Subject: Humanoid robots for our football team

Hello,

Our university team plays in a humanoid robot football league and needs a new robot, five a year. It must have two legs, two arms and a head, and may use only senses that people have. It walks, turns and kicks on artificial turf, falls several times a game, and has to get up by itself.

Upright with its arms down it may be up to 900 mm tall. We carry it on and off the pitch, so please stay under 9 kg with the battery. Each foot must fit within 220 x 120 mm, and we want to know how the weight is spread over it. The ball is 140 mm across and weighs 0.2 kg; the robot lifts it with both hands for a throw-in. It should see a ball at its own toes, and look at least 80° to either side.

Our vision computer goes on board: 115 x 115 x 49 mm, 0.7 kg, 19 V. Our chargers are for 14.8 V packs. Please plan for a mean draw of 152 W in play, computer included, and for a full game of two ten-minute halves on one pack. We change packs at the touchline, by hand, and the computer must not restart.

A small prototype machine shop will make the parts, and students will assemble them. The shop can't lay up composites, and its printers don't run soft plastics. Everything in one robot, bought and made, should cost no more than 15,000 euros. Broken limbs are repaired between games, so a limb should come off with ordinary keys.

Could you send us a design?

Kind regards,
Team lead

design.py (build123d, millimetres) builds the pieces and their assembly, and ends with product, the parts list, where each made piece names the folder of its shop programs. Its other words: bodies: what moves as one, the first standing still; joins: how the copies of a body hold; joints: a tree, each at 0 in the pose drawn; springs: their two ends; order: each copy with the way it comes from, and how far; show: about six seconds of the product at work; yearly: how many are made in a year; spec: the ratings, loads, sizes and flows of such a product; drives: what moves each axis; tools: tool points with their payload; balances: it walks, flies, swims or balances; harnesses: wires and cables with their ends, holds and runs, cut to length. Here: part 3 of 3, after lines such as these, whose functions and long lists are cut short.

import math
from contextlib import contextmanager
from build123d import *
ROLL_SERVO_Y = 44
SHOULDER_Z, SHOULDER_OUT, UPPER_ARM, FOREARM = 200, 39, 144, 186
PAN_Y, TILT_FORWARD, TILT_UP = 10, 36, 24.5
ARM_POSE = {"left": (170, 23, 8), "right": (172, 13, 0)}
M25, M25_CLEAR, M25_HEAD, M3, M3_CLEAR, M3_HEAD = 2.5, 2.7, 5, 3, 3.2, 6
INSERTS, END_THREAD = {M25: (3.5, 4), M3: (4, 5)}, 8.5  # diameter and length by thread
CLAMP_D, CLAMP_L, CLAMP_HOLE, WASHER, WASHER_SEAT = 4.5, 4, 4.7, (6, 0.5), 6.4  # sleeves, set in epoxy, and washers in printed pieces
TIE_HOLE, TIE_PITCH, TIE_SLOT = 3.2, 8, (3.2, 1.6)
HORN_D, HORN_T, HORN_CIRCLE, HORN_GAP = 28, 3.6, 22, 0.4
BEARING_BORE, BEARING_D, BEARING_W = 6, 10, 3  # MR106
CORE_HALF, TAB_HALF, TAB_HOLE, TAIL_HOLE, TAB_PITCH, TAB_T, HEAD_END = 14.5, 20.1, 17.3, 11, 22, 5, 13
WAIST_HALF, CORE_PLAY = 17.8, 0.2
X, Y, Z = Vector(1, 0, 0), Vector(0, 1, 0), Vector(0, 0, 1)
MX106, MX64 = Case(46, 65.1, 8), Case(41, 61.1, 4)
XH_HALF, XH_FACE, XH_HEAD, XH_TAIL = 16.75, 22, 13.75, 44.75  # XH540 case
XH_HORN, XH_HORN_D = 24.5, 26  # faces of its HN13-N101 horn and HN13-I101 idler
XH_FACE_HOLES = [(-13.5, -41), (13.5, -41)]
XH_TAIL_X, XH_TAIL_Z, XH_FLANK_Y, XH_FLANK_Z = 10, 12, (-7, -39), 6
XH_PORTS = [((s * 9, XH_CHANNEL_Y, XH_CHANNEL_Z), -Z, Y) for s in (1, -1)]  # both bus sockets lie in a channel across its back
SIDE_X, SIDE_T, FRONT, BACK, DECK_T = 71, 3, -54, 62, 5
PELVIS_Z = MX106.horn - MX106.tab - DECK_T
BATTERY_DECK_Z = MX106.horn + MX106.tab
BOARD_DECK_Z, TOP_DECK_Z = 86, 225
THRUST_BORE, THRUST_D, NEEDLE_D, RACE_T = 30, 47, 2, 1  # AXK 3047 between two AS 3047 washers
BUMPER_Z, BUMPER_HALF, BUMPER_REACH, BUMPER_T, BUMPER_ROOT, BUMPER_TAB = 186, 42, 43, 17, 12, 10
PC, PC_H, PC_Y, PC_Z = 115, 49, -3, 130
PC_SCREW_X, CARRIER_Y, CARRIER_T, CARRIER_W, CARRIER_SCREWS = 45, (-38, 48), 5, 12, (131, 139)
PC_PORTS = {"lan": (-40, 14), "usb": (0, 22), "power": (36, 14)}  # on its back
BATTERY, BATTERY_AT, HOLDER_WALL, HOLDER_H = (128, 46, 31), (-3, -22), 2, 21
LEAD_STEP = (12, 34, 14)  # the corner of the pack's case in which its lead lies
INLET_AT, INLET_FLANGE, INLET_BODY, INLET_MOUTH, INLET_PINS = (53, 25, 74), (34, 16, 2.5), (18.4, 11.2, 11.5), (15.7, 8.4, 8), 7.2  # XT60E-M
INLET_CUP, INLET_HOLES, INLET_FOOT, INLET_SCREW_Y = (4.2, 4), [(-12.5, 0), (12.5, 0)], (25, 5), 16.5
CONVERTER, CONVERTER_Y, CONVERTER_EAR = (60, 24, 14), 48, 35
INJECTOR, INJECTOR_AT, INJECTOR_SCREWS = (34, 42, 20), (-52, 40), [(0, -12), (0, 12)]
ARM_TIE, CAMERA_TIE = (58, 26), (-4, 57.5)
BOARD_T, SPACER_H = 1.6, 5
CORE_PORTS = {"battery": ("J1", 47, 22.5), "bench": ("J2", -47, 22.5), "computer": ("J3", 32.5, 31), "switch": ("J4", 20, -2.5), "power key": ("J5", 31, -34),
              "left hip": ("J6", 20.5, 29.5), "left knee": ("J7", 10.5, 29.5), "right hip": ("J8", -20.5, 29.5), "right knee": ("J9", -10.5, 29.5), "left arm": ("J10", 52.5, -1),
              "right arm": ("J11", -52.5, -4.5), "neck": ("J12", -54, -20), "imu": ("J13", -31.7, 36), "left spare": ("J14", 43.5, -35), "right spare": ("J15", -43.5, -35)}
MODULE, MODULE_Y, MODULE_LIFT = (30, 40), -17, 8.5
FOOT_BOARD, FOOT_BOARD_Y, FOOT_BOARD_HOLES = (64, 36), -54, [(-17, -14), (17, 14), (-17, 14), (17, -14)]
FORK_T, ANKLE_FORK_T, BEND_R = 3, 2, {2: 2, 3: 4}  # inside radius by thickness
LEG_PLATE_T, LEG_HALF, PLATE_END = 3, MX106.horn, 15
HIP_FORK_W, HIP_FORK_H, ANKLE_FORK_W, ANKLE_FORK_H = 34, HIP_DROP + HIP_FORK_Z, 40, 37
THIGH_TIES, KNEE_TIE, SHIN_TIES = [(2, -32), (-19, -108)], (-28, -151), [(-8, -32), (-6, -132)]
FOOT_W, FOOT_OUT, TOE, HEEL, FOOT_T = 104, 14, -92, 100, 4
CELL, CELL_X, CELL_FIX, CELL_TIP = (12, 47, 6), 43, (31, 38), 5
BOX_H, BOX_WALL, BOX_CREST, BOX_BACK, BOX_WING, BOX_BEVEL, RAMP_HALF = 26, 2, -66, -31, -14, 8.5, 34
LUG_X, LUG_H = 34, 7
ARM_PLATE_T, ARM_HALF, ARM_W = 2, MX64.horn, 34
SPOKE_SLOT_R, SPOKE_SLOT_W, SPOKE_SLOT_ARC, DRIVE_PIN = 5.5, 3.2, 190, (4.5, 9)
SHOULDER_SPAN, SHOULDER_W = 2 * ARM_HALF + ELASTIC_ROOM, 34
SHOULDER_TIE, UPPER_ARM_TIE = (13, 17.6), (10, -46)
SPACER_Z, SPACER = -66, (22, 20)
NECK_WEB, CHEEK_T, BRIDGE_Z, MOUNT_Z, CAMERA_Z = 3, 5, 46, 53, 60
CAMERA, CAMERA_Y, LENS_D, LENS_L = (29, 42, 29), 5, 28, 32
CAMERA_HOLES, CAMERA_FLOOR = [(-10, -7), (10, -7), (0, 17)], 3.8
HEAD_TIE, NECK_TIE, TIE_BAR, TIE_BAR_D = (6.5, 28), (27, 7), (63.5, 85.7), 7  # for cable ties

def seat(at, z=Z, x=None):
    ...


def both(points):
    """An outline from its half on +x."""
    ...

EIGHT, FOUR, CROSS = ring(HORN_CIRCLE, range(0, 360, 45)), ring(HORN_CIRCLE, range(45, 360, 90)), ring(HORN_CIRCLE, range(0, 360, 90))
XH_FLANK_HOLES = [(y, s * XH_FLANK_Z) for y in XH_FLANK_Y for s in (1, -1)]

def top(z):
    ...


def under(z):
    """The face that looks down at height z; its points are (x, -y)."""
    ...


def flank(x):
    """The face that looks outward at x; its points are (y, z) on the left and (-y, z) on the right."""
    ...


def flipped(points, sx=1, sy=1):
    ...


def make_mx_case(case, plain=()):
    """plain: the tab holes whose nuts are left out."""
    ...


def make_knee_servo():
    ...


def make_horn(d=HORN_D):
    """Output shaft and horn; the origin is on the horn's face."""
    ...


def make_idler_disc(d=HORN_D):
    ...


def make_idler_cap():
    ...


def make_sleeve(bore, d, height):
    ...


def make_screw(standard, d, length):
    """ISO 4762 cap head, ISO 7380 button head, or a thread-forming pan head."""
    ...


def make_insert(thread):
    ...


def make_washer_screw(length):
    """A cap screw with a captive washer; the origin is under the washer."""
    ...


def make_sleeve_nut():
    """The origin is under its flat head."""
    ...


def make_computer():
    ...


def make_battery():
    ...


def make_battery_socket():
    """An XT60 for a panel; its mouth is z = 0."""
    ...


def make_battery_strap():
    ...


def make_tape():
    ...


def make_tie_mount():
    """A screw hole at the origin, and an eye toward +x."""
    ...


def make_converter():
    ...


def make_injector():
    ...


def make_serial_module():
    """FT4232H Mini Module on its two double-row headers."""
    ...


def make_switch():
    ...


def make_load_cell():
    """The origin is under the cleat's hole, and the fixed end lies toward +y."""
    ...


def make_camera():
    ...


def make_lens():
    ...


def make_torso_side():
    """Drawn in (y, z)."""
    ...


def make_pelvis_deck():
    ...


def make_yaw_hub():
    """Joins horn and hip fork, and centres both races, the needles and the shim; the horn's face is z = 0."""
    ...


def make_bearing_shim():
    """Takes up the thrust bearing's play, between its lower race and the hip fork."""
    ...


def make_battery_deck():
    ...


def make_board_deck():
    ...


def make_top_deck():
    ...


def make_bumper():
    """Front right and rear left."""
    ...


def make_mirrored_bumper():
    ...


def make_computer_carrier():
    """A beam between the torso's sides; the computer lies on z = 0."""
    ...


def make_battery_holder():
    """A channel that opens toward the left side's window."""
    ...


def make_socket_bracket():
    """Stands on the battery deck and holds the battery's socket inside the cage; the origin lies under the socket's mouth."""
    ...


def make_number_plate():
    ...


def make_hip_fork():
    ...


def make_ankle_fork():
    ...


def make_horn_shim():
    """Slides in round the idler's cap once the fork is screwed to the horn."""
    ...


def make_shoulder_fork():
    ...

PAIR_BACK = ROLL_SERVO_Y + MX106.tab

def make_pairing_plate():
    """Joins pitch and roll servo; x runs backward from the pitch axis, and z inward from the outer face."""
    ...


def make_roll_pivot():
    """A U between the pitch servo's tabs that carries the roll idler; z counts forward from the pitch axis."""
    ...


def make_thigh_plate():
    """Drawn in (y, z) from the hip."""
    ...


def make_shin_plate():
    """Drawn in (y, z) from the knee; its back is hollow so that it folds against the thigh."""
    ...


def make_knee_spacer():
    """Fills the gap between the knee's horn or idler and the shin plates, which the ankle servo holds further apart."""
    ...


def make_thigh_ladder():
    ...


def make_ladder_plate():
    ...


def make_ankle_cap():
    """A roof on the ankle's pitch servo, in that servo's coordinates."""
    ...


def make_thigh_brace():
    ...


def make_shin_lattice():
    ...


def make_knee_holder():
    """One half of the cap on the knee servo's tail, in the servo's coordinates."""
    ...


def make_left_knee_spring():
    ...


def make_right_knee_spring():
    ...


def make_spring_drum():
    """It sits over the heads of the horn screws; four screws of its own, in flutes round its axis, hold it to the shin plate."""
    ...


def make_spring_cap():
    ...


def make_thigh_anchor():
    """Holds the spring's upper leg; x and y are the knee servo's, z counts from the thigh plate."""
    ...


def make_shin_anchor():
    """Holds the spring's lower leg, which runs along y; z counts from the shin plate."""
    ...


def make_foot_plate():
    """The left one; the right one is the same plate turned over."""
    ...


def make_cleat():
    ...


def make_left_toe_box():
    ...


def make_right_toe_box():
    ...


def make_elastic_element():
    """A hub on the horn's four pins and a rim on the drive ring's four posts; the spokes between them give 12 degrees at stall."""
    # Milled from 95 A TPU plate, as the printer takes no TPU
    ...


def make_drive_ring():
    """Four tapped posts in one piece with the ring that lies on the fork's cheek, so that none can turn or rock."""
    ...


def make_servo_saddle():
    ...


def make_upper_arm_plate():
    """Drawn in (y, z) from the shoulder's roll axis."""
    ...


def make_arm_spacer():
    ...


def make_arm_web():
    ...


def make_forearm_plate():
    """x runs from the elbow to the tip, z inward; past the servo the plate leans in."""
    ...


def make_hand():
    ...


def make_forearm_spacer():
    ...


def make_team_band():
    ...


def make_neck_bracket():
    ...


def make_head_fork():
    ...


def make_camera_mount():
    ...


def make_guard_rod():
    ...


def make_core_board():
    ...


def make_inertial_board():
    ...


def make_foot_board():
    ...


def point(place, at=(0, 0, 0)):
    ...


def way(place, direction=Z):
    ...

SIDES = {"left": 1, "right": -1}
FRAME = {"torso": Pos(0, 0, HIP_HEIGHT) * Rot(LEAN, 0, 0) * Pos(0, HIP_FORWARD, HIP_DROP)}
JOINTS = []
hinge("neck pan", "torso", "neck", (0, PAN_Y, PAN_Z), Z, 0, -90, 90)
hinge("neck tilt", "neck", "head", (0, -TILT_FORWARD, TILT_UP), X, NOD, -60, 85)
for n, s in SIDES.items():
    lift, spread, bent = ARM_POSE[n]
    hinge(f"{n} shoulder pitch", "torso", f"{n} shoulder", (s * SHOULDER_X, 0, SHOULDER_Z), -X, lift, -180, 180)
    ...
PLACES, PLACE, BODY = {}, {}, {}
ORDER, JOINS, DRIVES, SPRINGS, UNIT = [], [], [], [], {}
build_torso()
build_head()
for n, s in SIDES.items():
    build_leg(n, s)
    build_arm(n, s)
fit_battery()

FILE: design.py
BUS_OF = {"left hip": 0, "left knee": 0, "right hip": 1, "right knee": 1, "left arm": 2, "right arm": 2, "left spare": 2, "neck": 3, "imu": 3, "right spare": 3}
MEAN_AMPS = {"left hip": 1.2, "left knee": 1.6, "right hip": 1.2, "right knee": 1.6, "left arm": 0.5, "right arm": 0.5, "neck": 0.4, "imu": 0.05, "computer": 3.2}  # walking
# What the wires bear without end: each servo at its lasting torque (0.63, 0.5 and 0.71 A a newton metre); the converter at full load on an empty pack
LASTING_AMPS = {"large": 1.26, "knee": 1.16, "medium": 1.07, "sensor": 0.05, "computer": 6.5, "supply": 15}
TRUNKS = [f"{n} {limb}" for n in SIDES for limb in ("hip", "knee", "arm")]
FUSED_NET = {name: f"VMOT_{CORE_PORTS[name][0]}" for name in BUS_OF}
HARNESSES = []
OPEN_TORSO, CLOSED_TORSO = UNIT["module"], UNIT["switch"]


def led(body, s, *points):
    """Points of a link, mirrored on the right side."""
    return [point(FRAME[body], (s * x, y, z)) for x, y, z in points]


def tie(on, s, at, along, **more):
    frame = FRAME[BODY[on]]
    return {"tie": on, "at": led(BODY[on], s, at)[0], "along": way(frame, Vector(s * along[0], *along[1:]).normalized()), **more}


def stuck(by, on, s, at, along, **more):
    """Held by tape or a dab of hot glue."""
    hold = tie(on, s, at, along, **more)
    return {"by": by, "on": hold.pop("tie"), **hold}


def splice(body, s, at, along, row, **more):
    """Four crimped splices side by side, each under lined shrink tube."""
    along, row = (way(FRAME[body], Vector(s * x, y, z).normalized()) for x, y, z in (along, row))
    return {"by": "splice", "body": body, "at": led(body, s, at)[0], "along": along, "row": row, "pitch": 2.2, **more}


def deck_tie(s, x):
    """On the bar behind the cable way."""
    return tie("Board deck-1", s, (x, 54.5, BOARD_DECK_Z + DECK_T / 2), (0.5, 0, -1))


def terminal(on, by, at, out, row=X, exit=None, **more):
    place = PLACE[on]
    return {"on": on, "by": by, "at": point(place, at), "out": way(place, out), "row": way(place, row), **({"exit": way(place, exit)} if exit else {}), **more}


def servo_port(joint, k, **more):
    by, ports = ("JST EH 4", XH_PORTS) if "knee" in joint else ("SPOX 4", (MX106 if "hip" in joint or "ankle" in joint else MX64).ports)
    return terminal(UNIT[joint], by, *ports[k], keyed="a servo's two sockets are wired alike", **more)


def core_port(name):
    return {"board": UNIT["core"], "ref": CORE_PORTS[name][0], "keyed": "by its label"}


def computer_port(name, by):
    x, z = PC_PORTS[name]
    return terminal(UNIT["computer"], by, (x, PC / 2, z), Y, exit=-Z, after=CLOSED_TORSO)


def run(start, via, end, cover, holds):
    """via holds free lengths, points and holds; these are named and added to holds."""
    names = {k: f"{end}{k}" for k, stop in enumerate(via) if isinstance(stop, dict)}
    holds.update({name: via[k] for k, name in names.items()})
    return {"via": [start, *(names.get(k, stop) for k, stop in enumerate(via)), end], **({"cover": cover} if cover else {})}


def harness(name, after, start, via, end, cover=None, **conductors):
    """One run from end a to end b."""
    holds = {}
    HARNESSES.append({"name": name.capitalize(), **({"after": after} if after else {}), "ends": {"a": start, "b": end}, "runs": [run("a", via, "b", cover, holds)], "holds": holds, **conductors})


def straight(nets, size, colours, amps):
    """Pin to pin; the first two wires carry the supply."""
    return [[net, f"a.{k}", f"b.{k}", f"{size} {colour}", amps if k < 3 else 0.02] for k, (net, colour) in enumerate(zip(nets, colours), 1)]


def jacketed(kind, d, wires):
    """The same wires as the cores of one cable."""
    return [{"kind": kind, "d": d, "from": "a", "to": "b", "cores": [[net, a[2:], b[2:], wire.split()[-1], amps] for net, a, b, wire, amps in wires]}]


def bus_wires(branch, start, end, ends, loads):
    """Ground, supply and the twisted data pair; loads: all that is fed through them. The supply wires are thicker up to a splice."""
    amps, gauge = round(sum(LASTING_AMPS[load] for load in loads), 2), 20 if ends[end].get("by") == "splice" else 22
    nets = {"VMOT": FUSED_NET[branch], "A": f"A{BUS_OF[branch]}", "B": f"B{BUS_OF[branch]}"}
    nets = ["GND", *(net + f">{there}" * ("board" in ends[end]) for there, net in nets.items())]
    wires = ((gauge, "black", amps), (gauge, "brown", amps), (22, "grey", 0.02), (22, "blue", 0.02))
    return [[net, f"{start}.{k}", f"{end}.{k}", f"AWG{size} silicone {colour}", current] for k, (net, (size, colour, current)) in enumerate(zip(nets, wires), 1)]


def braid(branch):
    return "grey braid" if branch in ("neck", "left arm") else "braid"


def bus_cable(name, branch, after, start, via, end, *loads):
    harness(name, after, start, via, end, braid(branch), wires=bus_wires(branch, "a", "b", {"b": end}, loads))


def bus_trunk(branch, *parts):
    """A tree from the core board; each part is (from, via, to, that end, its own loads...)."""
    ends, holds = {"core": core_port(branch), **{name: end for _, _, name, end, *_ in parts}}, {}

    def fed(name):
        return [load for start, _, end, _, *own in parts for load in (own if end == name else fed(end) if start == name else [])]

    HARNESSES.append({"name": f"{branch} feed".capitalize(), "after": OPEN_TORSO, "ends": ends, "runs": [run(start, via, end, braid(branch), holds) for start, via, end, *_ in parts], "holds": holds,
                      "wires": [wire for start, _, end, *_ in parts for wire in bus_wires(branch, start, end, ends, fed(end))]})


def wire_torso():
    b, converter, injector = "torso", UNIT["converter"], UNIT["injector"]
    bus_cable("torso sensor", "imu", OPEN_TORSO, core_port("imu"), [60, *led(b, 1, (-32, 36, 116), (-34, 52, 104)), deck_tie(1, -31), 108, *led(b, 1, (-10, 50, 66), (-2, 36, 28))], {"board": UNIT["torso imu"], "ref": "J1"}, "sensor")
    supply = {net: straight(["GND", net], "AWG14 silicone", ("black", "red"), LASTING_AMPS["supply"]) for net in ("VBAT", "BENCH")}
    # The pack's lead is plugged into a fixed socket inside the cage, and the bench supply's at the back, both in reach of a hand
    lead = (BATTERY[0] / 2 - LEAD_STEP[0] / 2, BATTERY[1] / 2 - LEAD_STEP[1], BATTERY[2] - LEAD_STEP[2] + 5.5)
    harness("battery lead", None, terminal(UNIT["battery"], "lead", lead, Y, pitch=4), [45], terminal(UNIT["inlet"], "XT60", (0, 0, 0), Z), "red sleeve", wires=supply["VBAT"])
    harness("battery inlet", OPEN_TORSO, core_port("battery"), [33, *led(b, 1, (48, 59, 101)), tie("Board deck-1", 1, (50, BACK + 4, BOARD_DECK_Z + DECK_T / 2), (0.2, 0, -1)), 34, *led(b, 1, (52, 59, 76))],
            terminal(UNIT["inlet"], "solder", (0, 0, -INLET_BODY[2] - INLET_CUP[1]), -Z, pitch=INLET_PINS), "sleeve", wires=supply["VBAT"])
    bench = {"on": "Battery deck-1", "by": "XT60", "at": led(b, 1, (-22, BACK + 2, 53))[0], "out": way(FRAME[b], Vector(0, 0.15, 1).normalized()), "row": way(FRAME[b], X)}
    harness("bench inlet", CLOSED_TORSO, core_port("bench"), [48, *led(b, -1, (44, 56, 104), (32, 65, 100)), tie("Board deck-1", -1, (25, BACK + 4, BOARD_DECK_Z + DECK_T / 2), (-0.2, 0, -1)), 23],
            bench, "sleeve", wires=supply["BENCH"])
    harness("switch lead", OPEN_TORSO, core_port("switch"), [100, *led(b, 1, (18, -4, 121), (15.5, 20, 122), (7, 48, 104)), deck_tie(1, 6), 92, *led(b, 1, (14, 48, 50), (30, 44, 32))],
            terminal(UNIT["switch"], "spade 4.8", (0, 0, -17.1), -Z, pitch=7, after=CLOSED_TORSO), wires=straight(["HAND", "ALLOW"], "AWG22 flex", ("red", "black"), 0.01))
    harness("converter input", OPEN_TORSO, core_port("computer"), [135, *led(b, 1, (32, 30, 124), (33, 40, 104), (30, 42, 70), (27, 48, 45))], terminal(converter, "lead", (24, 4, CONVERTER[2]), Z, pitch=3),
            wires=straight(["VAUX", "GND"], "AWG18 silicone", ("red", "black"), LASTING_AMPS["computer"]))
    harness("computer supply", CLOSED_TORSO, terminal(converter, "lead", (-24, 6, CONVERTER[2]), Z, pitch=3), [150, *led(b, 1, (-16, 60, 34), (12, 70, 52), (34, 72, 100))], computer_port("power", "barrel"),
            "sleeve", wires=straight(["+19V", "GND"], "AWG18 silicone", ("red", "black"), 3.4))
    harness("injector supply", OPEN_TORSO, terminal(converter, "lead", (-24, -2, CONVERTER[2]), Z, pitch=3), [60, *led(b, 1, (-17, 49, 42), (-18, 50, 57))],
            terminal(injector, "JST XH 2", (INJECTOR[0] / 2, 9, 12), X, Y), wires=straight(["+19V", "GND"], "AWG22 flex", ("red", "black"), 0.3))
    # The key's wires pass through the computer's front to its power button
    harness("power key", OPEN_TORSO, core_port("power key"), [100, *led(b, 1, (31, -56, 121), (24, -65, 134), (8, -67, 152))], terminal(UNIT["computer"], "solder", (-20, -PC / 2, 26), -Y, Z, pitch=2, after=CLOSED_TORSO),
            wires=straight(["KEY", "GND"], "AWG24 flex", ("red", "black"), 0.01))
    harness("serial link", OPEN_TORSO, terminal(UNIT["module"], "micro USB", (0, MODULE[1] / 2, MODULE_LIFT + 3.6), Y), [95, *led(b, 1, (0, 48, 108), (0, 70, 120))], computer_port("usb", "USB-A"),
            cables=[{"kind": "USB cable", "d": 3.2, "from": "a", "to": "b", "amps": 0.1}])
    network = [terminal(injector, "RJ45", (x, INJECTOR[1] / 2, 12), Y, exit=Z) for x in (8, -8)]
    patch = [{"kind": "black slim Cat6 patch cable, AWG28 stranded", "d": 3.6, "from": "a", "to": "b", "amps": 0.1}]  # the camera's is a wear part
    harness("computer link", CLOSED_TORSO, network[0], [75], computer_port("lan", "RJ45"), cables=patch)
    harness("camera link", None, network[1], [102, *led(b, 1, (-56, 72, 120)), stuck("tape", UNIT["computer"], 1, (-38, PC_Y + PC / 2 + 2, 160), (0.15, 0, 1)), 118, *led(b, 1, (-33, 48, 188), (-16, 28, 206)),
                                              tie("Top deck-1", 1, (*CAMERA_TIE, TOP_DECK_Z - 2), (0, 1, 0)), 370, *led(b, 1, (-3, 130, 225), (-2, 172, 285), (0, 130, 350), (0, 70, 358)),
                                              tie(UNIT["camera mount"], 1, (0, TIE_BAR[0] + 3.5, TIE_BAR[1] - 4.2), (0, 1, 0.8)), 20.8],
            terminal(UNIT["camera"], "RJ45", (0, CAMERA_Y + CAMERA[1] / 2, CAMERA[2] / 2), Y), cables=patch)


def wire_neck():
    pan_tie, tilt_tie = (tie(UNIT["neck bracket"], 1, (NECK_TIE[0], NECK_TIE[1] + k * TIE_PITCH / 2, NECK_WEB + 2.5), (1, 0, 0)) for k in (-1, 1))
    bus_cable("neck feed", "neck", OPEN_TORSO, core_port("neck"),
              [60, *led("torso", -1, (58, -29, 120)), tie(UNIT["right side"], -1, (SIDE_X - 2.4, -13.5, 158), (0, 0.6, 1)),
               130, *led("torso", -1, (63, 8, 175), (55, 17, 183), (36, 20, 187), (26, 6, 196), (26, -14, 206))], servo_port("neck pan", 1, after=CLOSED_TORSO), "medium", "medium", "sensor")
    bus_cable("pan loop", "neck", None, servo_port("neck pan", 0),
              [68, *led("torso", 1, (24, -14, 208), (25, 14, 216)), tie("Top deck-1", 1, (20, 35, TOP_DECK_Z - 2), (-0.2, 1, 0.3)),
               175, *led("torso", 1, (16, 46, 231), (27, 56, 250), (56, 48, 258), (66, 22, 246), (46, 12, 237)), pan_tie, 34], servo_port("neck tilt", 0), "medium", "sensor")
    bus_cable("tilt loop", "neck", None, servo_port("neck tilt", 1),
              [31, *led("head", 1, (0, 38, 17.5)), stuck("tape", UNIT["neck tilt"], 1, (0, 8.6, TILT_UP), (0.2, 0, -1)), 38, tilt_tie,
               112, *led("head", 1, (52, 42, -14), (56, 22, -2), (32, 14, 8)), tie(UNIT["head fork"], 1, (ARM_HALF + CHEEK_T / 2, 13.8, HEAD_TIE[1]), (-0.2, 0, 1)),
               56, *led("head", 1, (32, 24, 43), (36, 40, 44))], {"board": UNIT["head imu"], "ref": "J1"}, "sensor")


def wire_arm(n, s):
    arm, upper = f"{n} arm", f"{n} upper arm"
    first, second = (0, 1) if s > 0 else (1, 0)
    closed, fitted = {"after": CLOSED_TORSO}, {"after": f"@{arm}"}
    slack = [(80, 48, 206), (82, 88, 210), (88, 116, 196), (94, 90, 172), (96, 50, 168)] if s > 0 else [(80, 44, 198), (88, 56, 166), (106, 62, 144), (126, 52, 160), (104, 40, 172)]
    # The shoulder pitch servo is plugged from above, through the top deck; its lower socket stays free
    bus_trunk(arm,
              ("core", [66, *led("torso", s, (58, -6, 123), (66, 12, 136)), tie(UNIT[f"{n} side"], s, (SIDE_X - 2.6, 22.5, 158), (0, 0.1, 1), **closed), 46],
               "fork", splice("torso", s, (60, 18, 202), (-0.15, 0, 1), (1, 0, 0.15), **closed)),
              ("fork", [68, *led("torso", s, (56, 11, 218), (54, -22, 221))], "pitch", servo_port(f"{n} shoulder pitch", second, **closed), "medium"),
              ("fork", [26, tie("Top deck-1", s, (*ARM_TIE, TOP_DECK_Z - 2.8), (0.15, 1, 0.1), **closed),
                        215, *led("torso", s, *slack), tie(UNIT[f"{n} shoulder"], s, (SHOULDER_TIE[1], -SHOULDER_SPAN / 2 - FORK_T - 2.4, SHOULDER_TIE[0]), (-0.3, 0, -1), **fitted),
                        128, *led(f"{n} shoulder", s, (16, -42, -30), (40, -50, -48)), tie(UNIT[f"{n} arm plate"], s, (ARM_HALF - 2.5, -UPPER_ARM_TIE[0], UPPER_ARM_TIE[1]), (0, 1, 0.2), **fitted), 29],
               "roll", servo_port(f"{n} shoulder roll", first, **fitted), "medium", "medium"))
    bus_cable(f"{n} elbow loop", arm, None, servo_port(f"{n} shoulder roll", second),
              [48, *led(upper, s, (-18, 0, -42)), tie(UNIT[f"{n} arm spacer"], s, (-6, -5, SPACER_Z), (0.3, 0, -1)),
               122, *led(upper, s, (8, 2, -92), (0, -10, -110), (0, -24, -135)), tie(UNIT[f"{n} elbow"], s, (0, -WAIST_HALF - 2.5, -18), (0, 0, -1)), 19], servo_port(f"{n} elbow", second), "medium")


def wire_leg(n, s):
    hip, knee, thigh, shin, ankle, foot = (f"{n} {part}" for part in ("hip", "knee", "thigh", "shin", "ankle", "foot"))
    inner, outer = (0, 1) if s > 0 else (1, 0)
    x, fitted, shod = -LEG_HALF - LEG_PLATE_T - 2.6, {"after": f"@{n} leg"}, {"after": UNIT[f"{n} toe box"]}
    upper_ties = [tie(UNIT[f"{n} inner thigh"], s, (x, *at), (0, 0, -1), **fitted) for at in THIGH_TIES]
    lower_ties = [tie(UNIT[f"{n} inner shin"], s, (x, *at), (0, 0, -1), **fitted) for at in SHIN_TIES]
    # In the blocks, splices and drops lie between the tabs of the servos' tails
    bus_trunk(hip,
              ("core", [68, *led("torso", s, (21, 30, 123), (21, 52, 110)), deck_tie(s, 23), 57, *led("torso", s, (27, 36, 68)), tie("Battery deck-1", s, (30.3, 21, BATTERY_DECK_Z + DECK_T / 2), (0, -0.6, -1)), 15.8],
               "pelvis", splice("torso", s, (29, 17, 34), (0, 0, -1), (0, 1, 0))),
              ("pelvis", [78, *led("torso", s, (27, 8, 22), (26, -24, 26))], "yaw", servo_port(f"{hip} yaw", inner), "large"),
              ("pelvis", [113, *led("torso", s, (36, 19, 17), (58, 18, 13.5), (70, 13, 13.5), (72.4, 0, 13.5), (72.4, -28, 13.5)), tie(UNIT[f"{n} side"], s, (77, -42.5, 15.5), (0.7, -0.6, 0.35), after=CLOSED_TORSO),
                          165, *led("torso", s, (98, -46, 16), (108, -54, -12), (94, -62, -46)), tie(UNIT[f"{hip} block mount"], s, (17.6, -25.6, -33), (-0.25, 0.4, -0.9), **fitted),
                          35, *led(f"{hip} block", s, (11, -18, -46))], "block", splice(f"{hip} block", s, (4, -4, -49.2), (0, 1, 0), (1, 0, 0), **fitted)),
              ("block", [38, *led(f"{hip} block", s, (0, -18, -49), (-2, -23, -41))], "pitch", servo_port(f"{hip} pitch", outer, **fitted), "large"),
              ("block", [39, stuck("tape", UNIT[f"{hip} roll"], s, (17.5, 30, -44), (0.1, 1, 0.2), **fitted), 23], "roll", servo_port(f"{hip} roll", outer, **fitted), "large"))
    bus_trunk(knee,
              ("core", [68, *led("torso", s, (11, 30, 123), (11, 52, 110)), deck_tie(s, 14),
                        76, *led("torso", s, (16, 36, 56)), stuck("tape", "Battery deck-1", s, (10, 8, BATTERY_DECK_Z - 2.6), (-0.4, -1, -0.1)),
                        84, *led("torso", s, (0, -10, 37 + 3 * s), (-12, -26, 29), (-17, -42, 16)), tie("Pelvis deck-1", s, (-9, -45.4, PELVIS_Z + DECK_T / 2), (0.6, 0, -1)),
                        185, *led("torso", s, (7, -50 + 3 * s, -22), (14, -76, -34), (10, -62, -46), (14, -38, -48)), upper_ties[0], 81, upper_ties[1], 26],
               "thigh", splice(thigh, s, (x - 2.5, -27, -131), (0, -0.1, -1), (0, 1, -0.1), **fitted)),
              ("thigh", [62, *led(thigh, s, (x - 1, -37, -153), (-27, -37, -165), (-21, -29, -165))], "knee", servo_port(knee, inner, **fitted), "knee"),
              ("thigh", [22, tie(UNIT[f"{n} inner thigh"], s, (x, KNEE_TIE[0] + 3, KNEE_TIE[1] - 1), (0, -0.1, -1), **fitted), 88, *led(shin, s, (-48, -20, 12), (-44, -8, -8)), lower_ties[0], 102, lower_ties[1],
                         190, *led(f"{ankle} block", s, (-44, 2, 6), (-62, 36, 4), (-44, 74, 12), (-20, 80, 30)), tie(UNIT[f"{ankle} block mount"], s, (-17.5, PAIR_BACK, 43.6), (0, -1, 0.5), **fitted), 32],
               "block", splice(f"{ankle} block", s, (0, ROLL_SERVO_Y, 49.2), (1, 0, 0), (0, 1, 0), **fitted)),
              ("block", [40, *led(f"{ankle} block", s, (17, 46, 48.5), (21, 45, 41))], "roll", servo_port(f"{ankle} roll", inner, **fitted), "large", "sensor"),
              ("block", [104, *led(f"{ankle} block", s, (17.5, 32, 49), (8, 16, 49.2), (6, -14, 49.2), (3, -23, 42))], "pitch", servo_port(f"{ankle} pitch", inner, **fitted), "large"))
    bus_cable(f"{foot} cable", knee, UNIT[f"{foot} board"], servo_port(f"{ankle} roll", outer, **shod),
              [72, *led(f"{ankle} block", s, (-19, 38, 38), (-17.5, 28, 45), (-8, 14, 49.2)), tie(UNIT[f"{ankle} block cap"], s, (-3.5, -13, 50), (0.3, -1, -0.1), **shod),
               112, *led(foot, s, (10, -40, 42), (38, -54, 16)), tie(UNIT[f"{n} toe box"], s, (FOOT_OUT + LUG_X - 5, FOOT_BOARD_Y, BOX_H + LUG_H / 2 - ANKLE_FORK_H), (0, 0, -1), **shod), 14.2],
              {"board": UNIT[f"{foot} board"], "ref": "J5"}, "sensor")
    for k, cell in enumerate(UNIT[f"{n} cells"]):
        sole, edge, toe = FRAME[foot] * Pos(s * FOOT_OUT, 0, -ANKLE_FORK_H), 2 * (k % 2) - 1, k < 2
        points = [(43, -39, 9), (38, -48, 17), (29, -60, 19)] if toe else [(43.5, -32, 3), (42, -41, 9), (33, -42, 19)]
        lengths = [55] if toe else [50, {"by": "tape", "on": UNIT[f"{n} sole"], "at": point(sole, (edge * 43.5, 5, 1)), "along": way(sole, -Y)}, 80]
        port = k + 1 if s > 0 else 4 - k
        harness(f"{n} load cell {k + 1}", UNIT[f"{foot} board"], terminal(cell, "lead", (0, CELL[1] - CELL_TIP, CELL[2] / 2), Y, pitch=0.8),
                [*lengths, *(point(sole, (edge * u, v, w)) for u, v, w in points)], {"board": UNIT[f"{foot} board"], "ref": f"J{port}", "keyed": "by its length"},
                cables=jacketed("4x0.035 flex cable", 1.4, straight(["+3V3", f"P{port}", f"N{port}", "GND"], "AWG32", ("red", "green", "white", "black"), 0.01)))


wire_torso()
wire_neck()
for n, s in SIDES.items():
    wire_leg(n, s)
    wire_arm(n, s)

# ---------------------------------------------------------------- parts list

def tapped(d, face, points, depth):
    return [{"male": False, "d": d, "pitch": {M25: 0.45, M3: 0.5}[d], "from": point(face, (x, y, 0)), "to": point(face, (x, y, -depth))} for x, y in points]


def case_threads(case, plain=()):
    nuts = [p for p in case.holes if p not in plain]
    return tapped(M25, top(case.tab), nuts, TAB_T) + tapped(M25, under(-case.tab), flipped(nuts, 1, -1), TAB_T) + tapped(M3, under(BEARING_W - case.horn), [(0, 0)], 6)


def bought(name, material, finish, grams, threads=None):
    return {"bought": name, "material": material, "finish": finish, "grams": grams, **({"threads": threads} if threads else {})}


PIVOT_HOLES = [(-TAB_HOLE, MX106.rows[0])]
LARGE = "Dynamixel MX-106R servo actuator, 14.8 V, 10 N m, 225:1, 12-bit absolute encoder, RS-485"
MEDIUM = "Dynamixel MX-64R servo actuator, 14.8 V, 7.3 N m, 200:1, 12-bit absolute encoder, RS-485"
KNEE = "Dynamixel XH540-W270-R servo actuator, 14.8 V, 11.7 N m, 272:1, 12-bit absolute encoder, RS-485"
IDLER_BEARING = "ball bearing MR106ZZ 6 x 10 x 3"
ALU, HARD_ALU, BLACK, ANODISED = "aluminium 6061-T6", "aluminium 7075-T6", "#1b1b1d plastic", "#202123 anodised"
HORN_THREADS = tapped(M25, top(0), EIGHT, HORN_T)

MADE = [
    (ALU, ANODISED, ["Torso side", "Pelvis deck", "Battery deck", "Board deck", "Top deck", "Pairing plate", "Foot plate", "Cleat", "Servo saddle", "Neck bracket", "Knee holder", "Yaw hub", "Drive ring"]),
    (ALU, "aluminium", ["Roll pivot", "Guard rod"]),
    ("aluminium 5052-H32", ANODISED, ["Hip fork", "Ankle fork", "Shoulder fork"]),
    ("aluminium 5052-H32", "aluminium", ["Knee spacer"]),
    (HARD_ALU, "#2a2b2d anodised", ["Thigh plate", "Shin plate", "Ladder plate", "Upper arm plate", "Arm web", "Forearm plate"]),
    ("PETG", BLACK, ["Computer carrier", "Battery holder", "Socket bracket", "Thigh ladder", "Thigh brace", "Shin lattice", "Spring drum", "Spring cap", "Thigh anchor",
                     "Shin anchor", "Ankle cap", "Arm spacer", "Hand", "Forearm spacer", "Head fork", "Camera mount"]),
    ("PETG", "#343336 plastic", ["Left toe box", "Right toe box"]),
    ("TPU", BLACK, ["Bumper", "Mirrored bumper", "Elastic element"]),
    ("spring steel", "zinc steel", ["Left knee spring", "Right knee spring"]),
    ("stainless steel 304", "steel", ["Horn shim", "Bearing shim"]),
    ("fabric", "#e0101c fabric", ["Team band"]),
    ("ABS", "#e0281c plastic", ["Number plate"]),
    ("FR4", "green plastic", ["Core board", "Inertial board", "Foot board"]),
]
SCREWS = {  # locked by a polyamide patch to DIN 267-28, as liquid locks craze the printed pieces
    **{f"Screw M2.5x{length}, nylon patch": ("ISO4762", M25, length) for length in (5, 6, 8, 10, 12)},
    **{f"Screw M3x{length}, nylon patch": ("ISO4762", M3, length) for length in (8, 10, 12)},
    "Button screw M2.5x6, nylon patch": ("ISO7380", M25, 6), "Button screw M2.5x8, nylon patch": ("ISO7380", M25, 8), "Button screw M3x6, nylon patch": ("ISO7380", M3, 6),
    "Forming screw": ("TAPPING", 2.9, 9.5),
}
PIECES = {
    **{name: {"folder": name.lower().replace(" ", "_"), "material": material, "finish": finish} for material, finish, names in MADE for name in names},
    **{name: {"bought": f"{standard} {'' if standard == 'TAPPING' else 'M'}{d:g}x{length:g}", "finish": "zinc steel"} for name, (standard, d, length) in SCREWS.items()},
    "Insert": {"bought": "INSERT M2.5x4"},
    "Insert M3": {"bought": "INSERT M3x5"},
    "Sleeve nut": bought("flat-head sleeve nut M3 x 12, barrel 4, head 9", "stainless steel 304", "blackened steel", 1.1, tapped(M3, under(-BUMPER_ROOT), [(0, 0)], END_THREAD)),
    "Drive sleeve": bought("round spacer M2.5 x 9, bore 2.7, outside 4.5, stainless", "stainless steel 304", "steel", 0.7),
    "Clamp sleeve": bought("round spacer M2.5 x 4, bore 2.7, outside 4.5, stainless", "stainless steel 304", "steel", 0.3),
    **{f"Washer screw M2.5x{length}": bought(f"socket head screw M2.5 x {length} with captive washer 6 x 0.5 to ISO 10644, 8.8, nylon patch", "bolt steel 23MnB4", "zinc steel", grams,
                                             [{"male": True, "d": M25, "pitch": 0.45, "from": [0, 0, 0], "to": [0, 0, WASHER[1] - length]}]) for length, grams in ((8, 0.65), (10, 0.73))},
    "Tie mount": bought("screw-on cable tie anchor for M2.5, 12 x 5.5 x 1, blackened", "stainless steel 304", "blackened steel", 0.5),
    "Battery socket": bought("XT60E-M panel socket, 30 A", "PA6", "#e8c21a plastic", 6),
    "Servo power switch": {"bought": "SWITCH rocker"},
    "Hip yaw servo": bought(LARGE, "PA6-GF30", BLACK, 143, case_threads(MX106)),
    "Pitch servo": bought(LARGE, "PA6-GF30", BLACK, 143, case_threads(MX106, PIVOT_HOLES)),
    "Turned pitch servo": bought(LARGE, "PA6-GF30", BLACK, 143, case_threads(MX106, flipped(PIVOT_HOLES, -1))),
    "Roll servo": bought(LARGE, "PA6-GF30", BLACK, 143, case_threads(MX106)),
    "Large horn": bought(LARGE, "steel C45", "zinc steel", 10, HORN_THREADS),
    **{name: bought(MEDIUM, "PA6-GF30", BLACK, 120, case_threads(MX64)) for name in ("Medium servo", "Arm servo", "Tilt servo")},
    "Medium horn": bought(MEDIUM, "steel C45", "zinc steel", 10, HORN_THREADS),
    "Knee servo": bought(KNEE, ALU, ANODISED, 155, tapped(M25, top(XH_FACE), XH_FACE_HOLES, 6) + tapped(M25, under(-XH_FACE), flipped(XH_FACE_HOLES, 1, -1), 6)
                         + tapped(M25, seat((0, -XH_TAIL, 0), -Y, X), both([(XH_TAIL_X, XH_TAIL_Z), (XH_TAIL_X, -XH_TAIL_Z)]), 4) + tapped(M3, under(BEARING_W - XH_HORN), [(0, 0)], 6)
                         + tapped(M25, flank(XH_HALF), XH_FLANK_HOLES, 4) + tapped(M25, flank(-XH_HALF), flipped(XH_FLANK_HOLES, -1), 4)),
    "Knee horn": bought(KNEE, "steel C45", "zinc steel", 10, HORN_THREADS),
    "Idler disc": bought("Dynamixel HN05-I101 idler disc", ALU, "aluminium", 5, HORN_THREADS),
    "Knee idler disc": bought("Dynamixel HN13-I101 idler disc", ALU, "aluminium", 4, HORN_THREADS),
    "Idler cap screw": bought("Dynamixel idler cap with its M3 screw", "steel C45", "zinc steel", 1.5, [{"male": True, "d": M3, "pitch": 0.5, "from": [0, 0, -BEARING_W], "to": [0, 0, -7]}]),
    "Idler bearing inner ring": bought(IDLER_BEARING, "bearing steel 100Cr6", "steel", 0.3),
    "Idler bearing outer ring": bought(IDLER_BEARING, "bearing steel 100Cr6", "steel", 0.5),
    "Thrust bearing": bought("needle thrust bearing AXK 3047, 30 x 47 x 2", "bearing steel 100Cr6", "steel", 8),
    "Thrust race": bought("thrust washer AS 3047, 30 x 47 x 1, hardened", "bearing steel 100Cr6", "steel", 8),
    "Board spacer": bought("round spacer M2.5 x 5, bore 2.7, outside 5, nylon", "PA6", "white plastic", 0.1),
    "Load cell": bought("bar load cell 40 kg, 1 kilohm bridge, 47 x 12 x 6, with leads", ALU, "aluminium", 9),
    "Computer": bought("ASUS PN51 mini computer, eight cores, 19 V 65 W, with its own fan", "ABS", "#2d2f31 plastic", 700,
                       tapped(M3, under(0), [(s * PC_SCREW_X, PC_Y - y) for s in (1, -1) for y in CARRIER_Y], 6)),
    "Serial module": bought("FTDI FT4232H Mini Module, USB to four serial channels, 5 V 0.5 W", "FR4", "green plastic", 12),
    "Battery": bought("hard-case lithium-polymer battery 4S, 14.8 V 4.5 Ah, with protection board, thermistor and XT60 lead", "PP", "#26282c plastic", 430),
    "Battery strap": bought("hook-and-loop battery strap 14 wide", "fabric", "black fabric", 4),
    "Hook-and-loop tape": bought("self-adhesive hook-and-loop tape 80 x 5", "fabric", "black fabric", 0.5),
    "Converter": bought("potted DC-DC converter, 10 to 18 V in, 19 V 4 A out", ALU, ANODISED, 55),
    "Ethernet injector": bought("gigabit PoE injector, 12 to 24 V in, 48 V 6 W out", "ABS", BLACK, 35, tapped(M3, under(0), INJECTOR_SCREWS, 6)),
    "Camera": bought("Basler ace acA2040-35gc camera, 3 megapixels, global shutter, PoE 3 W", "zinc", ANODISED, 90, tapped(M3, under(0), flipped(CAMERA_HOLES, 1, -1), 5)
                     + [{"male": False, "d": 25.4, "pitch": 0.794, "from": [0, CAMERA_Y - CAMERA[1] / 2, CAMERA[2] / 2], "to": [0, CAMERA_Y - CAMERA[1] / 2 + 5, CAMERA[2] / 2]}]),
    "Lens": bought("C-mount wide-angle lens, 4 mm", ALU, "#111113 paint", 55, [{"male": True, "d": 25.4, "pitch": 0.794, "from": [0, 0, 0], "to": [0, 0, -4]}]),
}


def arms(pitch, roll, elbow):
    """Both arms at these angles from hanging."""
    return {f"{n} {joint}": angle - drawn for n in SIDES for joint, angle, drawn in zip(("shoulder pitch", "shoulder roll", "elbow"), (pitch, roll, elbow), ARM_POSE[n])}


def leg(n, hip, knee, ankle, yaw=0, roll=0):
    return {f"{n} hip pitch": hip, f"{n} knee": knee, f"{n} ankle pitch": ankle, f"{n} hip yaw": yaw, f"{n} hip roll": roll, f"{n} ankle roll": roll}


SHOW = [
    {"move": {**arms(-40, 15, 110), "neck pan": 50, "neck tilt": 15}, "seconds": 1},
    {"move": {**leg("left", 25, 45, 20, 12, 6), "neck pan": -50}, "seconds": 0.7},
    {"move": {**leg("left", 0, 0, 0), "neck pan": -10, "neck tilt": 55}, "seconds": 0.6},
    {"move": leg("right", 22, 48, 26, 8, 4), "seconds": 0.5},
    {"move": leg("right", -12, 55, 30, 8, 4), "seconds": 0.5},
    {"move": leg("right", 40, 55, 15), "seconds": 0.25},
    {"move": {**leg("right", 45, -25, -35), **arms(-10, 35, 70), "neck tilt": 25}, "seconds": 0.35},
    {"move": {**leg("right", 30, 45, 15), "neck pan": 0, "neck tilt": 0}, "seconds": 0.6},
    {"move": {**leg("right", 0, 0, 0), **arms(70, 10, 10)}, "seconds": 0.5},
    {"move": arms(70, -6, 10), "seconds": 0.3},
    {"move": arms(175, -7, 40), "seconds": 0.7},
    {"move": arms(130, 0, 5), "seconds": 0.25},
    {"move": {joint: 0 for joint in arms(0, 0, 0)}, "seconds": 0.4},
]


def copies(piece, solid):
    return [place * solid for place in PLACES[piece]]


if __name__ == "__main__":
    assembly = Compound(children=[
        *copies("Torso side", make_torso_side()),  # Torso side
        *copies("Pelvis deck", make_pelvis_deck()),  # Pelvis deck
        *copies("Battery deck", make_battery_deck()),  # Battery deck
        *copies("Board deck", make_board_deck()),  # Board deck
        *copies("Top deck", make_top_deck()),  # Top deck
        *copies("Pairing plate", make_pairing_plate()),  # Pairing plate
        *copies("Foot plate", make_foot_plate()),  # Foot plate
        *copies("Cleat", make_cleat()),  # Cleat
        *copies("Servo saddle", make_servo_saddle()),  # Servo saddle
        *copies("Neck bracket", make_neck_bracket()),  # Neck bracket
        *copies("Roll pivot", make_roll_pivot()),  # Roll pivot
        *copies("Guard rod", make_guard_rod()),  # Guard rod
        *copies("Hip fork", make_hip_fork()),  # Hip fork
        *copies("Ankle fork", make_ankle_fork()),  # Ankle fork
        *copies("Shoulder fork", make_shoulder_fork()),  # Shoulder fork
        *copies("Forearm plate", make_forearm_plate()),  # Forearm plate
        *copies("Thigh plate", make_thigh_plate()),  # Thigh plate
        *copies("Shin plate", make_shin_plate()),  # Shin plate
        *copies("Ladder plate", make_ladder_plate()),  # Ladder plate
        *copies("Upper arm plate", make_upper_arm_plate()),  # Upper arm plate
        *copies("Arm web", make_arm_web()),  # Arm web
        *copies("Computer carrier", make_computer_carrier()),  # Computer carrier
        *copies("Battery holder", make_battery_holder()),  # Battery holder
        *copies("Socket bracket", make_socket_bracket()),  # Socket bracket
        *copies("Thigh ladder", make_thigh_ladder()),  # Thigh ladder
        *copies("Thigh brace", make_thigh_brace()),  # Thigh brace
        *copies("Shin lattice", make_shin_lattice()),  # Shin lattice
        *copies("Knee holder", make_knee_holder()),  # Knee holder
        *copies("Spring drum", make_spring_drum()),  # Spring drum
        *copies("Spring cap", make_spring_cap()),  # Spring cap
        *copies("Thigh anchor", make_thigh_anchor()),  # Thigh anchor
        *copies("Shin anchor", make_shin_anchor()),  # Shin anchor
        *copies("Ankle cap", make_ankle_cap()),  # Ankle cap
        *copies("Arm spacer", make_arm_spacer()),  # Arm spacer
        *copies("Hand", make_hand()),  # Hand
        *copies("Forearm spacer", make_forearm_spacer()),  # Forearm spacer
        *copies("Head fork", make_head_fork()),  # Head fork
        *copies("Camera mount", make_camera_mount()),  # Camera mount
        *copies("Left toe box", make_left_toe_box()),  # Left toe box
        *copies("Right toe box", make_right_toe_box()),  # Right toe box
        *copies("Bumper", make_bumper()),  # Bumper
        *copies("Mirrored bumper", make_mirrored_bumper()),  # Mirrored bumper

        *copies("Elastic element", make_elastic_element()),  # Elastic element
        *copies("Drive ring", make_drive_ring()),  # Drive ring
        *copies("Left knee spring", make_left_knee_spring()),  # Left knee spring
        *copies("Right knee spring", make_right_knee_spring()),  # Right knee spring
        *copies("Yaw hub", make_yaw_hub()),  # Yaw hub
        *copies("Horn shim", make_horn_shim()),  # Horn shim
        *copies("Bearing shim", make_bearing_shim()),  # Bearing shim
        *copies("Knee spacer", make_knee_spacer()),  # Knee spacer
        *copies("Team band", make_team_band()),  # Team band
        *copies("Number plate", make_number_plate()),  # Number plate
        *copies("Core board", make_core_board()),  # Core board
        *copies("Inertial board", make_inertial_board()),  # Inertial board
        *copies("Foot board", make_foot_board()),  # Foot board
        *copies("Screw M2.5x5, nylon patch", make_screw(*SCREWS["Screw M2.5x5, nylon patch"])),  # Screw M2.5x5, nylon patch
        *copies("Screw M2.5x6, nylon patch", make_screw(*SCREWS["Screw M2.5x6, nylon patch"])),  # Screw M2.5x6, nylon patch
        *copies("Screw M2.5x10, nylon patch", make_screw(*SCREWS["Screw M2.5x10, nylon patch"])),  # Screw M2.5x10, nylon patch
        *copies("Screw M2.5x12, nylon patch", make_screw(*SCREWS["Screw M2.5x12, nylon patch"])),  # Screw M2.5x12, nylon patch
        *copies("Screw M2.5x8, nylon patch", make_screw(*SCREWS["Screw M2.5x8, nylon patch"])),  # Screw M2.5x8, nylon patch
        *copies("Screw M3x8, nylon patch", make_screw(*SCREWS["Screw M3x8, nylon patch"])),  # Screw M3x8, nylon patch
        *copies("Screw M3x10, nylon patch", make_screw(*SCREWS["Screw M3x10, nylon patch"])),  # Screw M3x10, nylon patch
        *copies("Screw M3x12, nylon patch", make_screw(*SCREWS["Screw M3x12, nylon patch"])),  # Screw M3x12, nylon patch
        *copies("Button screw M2.5x6, nylon patch", make_screw(*SCREWS["Button screw M2.5x6, nylon patch"])),  # Button screw M2.5x6, nylon patch
        *copies("Button screw M2.5x8, nylon patch", make_screw(*SCREWS["Button screw M2.5x8, nylon patch"])),  # Button screw M2.5x8, nylon patch
        *copies("Button screw M3x6, nylon patch", make_screw(*SCREWS["Button screw M3x6, nylon patch"])),  # Button screw M3x6, nylon patch
        *copies("Forming screw", make_screw(*SCREWS["Forming screw"])),  # Forming screw
        *copies("Insert", make_insert(M25)),  # Insert
        *copies("Insert M3", make_insert(M3)),  # Insert M3
        *copies("Sleeve nut", make_sleeve_nut()),  # Sleeve nut
        *copies("Drive sleeve", make_sleeve(M25_CLEAR, *DRIVE_PIN)),  # Drive sleeve
        *copies("Clamp sleeve", make_sleeve(M25_CLEAR, CLAMP_D, CLAMP_L)),  # Clamp sleeve
        *copies("Washer screw M2.5x8", make_washer_screw(8)),  # Washer screw M2.5x8
        *copies("Washer screw M2.5x10", make_washer_screw(10)),  # Washer screw M2.5x10
        *copies("Tie mount", make_tie_mount()),  # Tie mount
        *copies("Battery socket", make_battery_socket()),  # Battery socket
        *copies("Servo power switch", make_switch()),  # Servo power switch
        *copies("Hip yaw servo", make_mx_case(MX106)),  # Hip yaw servo
        *copies("Pitch servo", make_mx_case(MX106, PIVOT_HOLES)),  # Pitch servo
        *copies("Turned pitch servo", make_mx_case(MX106, flipped(PIVOT_HOLES, -1))),  # Turned pitch servo
        *copies("Roll servo", make_mx_case(MX106)),  # Roll servo
        *copies("Large horn", make_horn()),  # Large horn
        *copies("Medium servo", make_mx_case(MX64)),  # Medium servo
        *copies("Arm servo", make_mx_case(MX64)),  # Arm servo
        *copies("Tilt servo", make_mx_case(MX64)),  # Tilt servo
        *copies("Medium horn", make_horn()),  # Medium horn
        *copies("Knee servo", make_knee_servo()),  # Knee servo
        *copies("Knee horn", make_horn(XH_HORN_D)),  # Knee horn
        *copies("Idler disc", make_idler_disc()),  # Idler disc
        *copies("Knee idler disc", make_idler_disc(XH_HORN_D)),  # Knee idler disc
        *copies("Idler cap screw", make_idler_cap()),  # Idler cap screw
        *copies("Idler bearing inner ring", make_sleeve(BEARING_BORE, 7.9, BEARING_W)),  # Idler bearing inner ring
        *copies("Idler bearing outer ring", make_sleeve(8, BEARING_D, BEARING_W)),  # Idler bearing outer ring
        *copies("Thrust bearing", make_sleeve(THRUST_BORE, THRUST_D, NEEDLE_D)),  # Thrust bearing
        *copies("Thrust race", make_sleeve(THRUST_BORE, THRUST_D, RACE_T)),  # Thrust race
        *copies("Board spacer", make_sleeve(M25_CLEAR, 5, SPACER_H)),  # Board spacer
        *copies("Load cell", make_load_cell()),  # Load cell
        *copies("Computer", make_computer()),  # Computer
        *copies("Serial module", make_serial_module()),  # Serial module
        *copies("Battery", make_battery()),  # Battery
        *copies("Battery strap", make_battery_strap()),  # Battery strap
        *copies("Hook-and-loop tape", make_tape()),  # Hook-and-loop tape
        *copies("Converter", make_converter()),  # Converter
        *copies("Ethernet injector", make_injector()),  # Ethernet injector
        *copies("Camera", make_camera()),  # Camera
        *copies("Lens", make_lens()),  # Lens
    ])

product = {
    "name": "Wolfgang-OP soccer humanoid robot",
    "yearly": 5,
    "pieces": PIECES,
    "bodies": {body: [name for name in BODY if BODY[name] == body] for body in FRAME},
    "joins": JOINS,
    "joints": JOINTS,
    "drives": DRIVES,
    "springs": SPRINGS,
    "harnesses": HARNESSES,
    "tools": [{"on": UNIT[f"{n} hand"], "at": point(FRAME[f"{n} forearm"], (0, 0, 4 - FOREARM)), "payload_kg": 0.1} for n in SIDES],  # half a ball each, at a throw-in
    "balances": True,
    "order": ORDER,
    "show": SHOW,
    "spec": {"grams": 7500, "volts": 14.8, "watts": 152, "run_hours": 0.33},  # a game is two halves of ten minutes
}
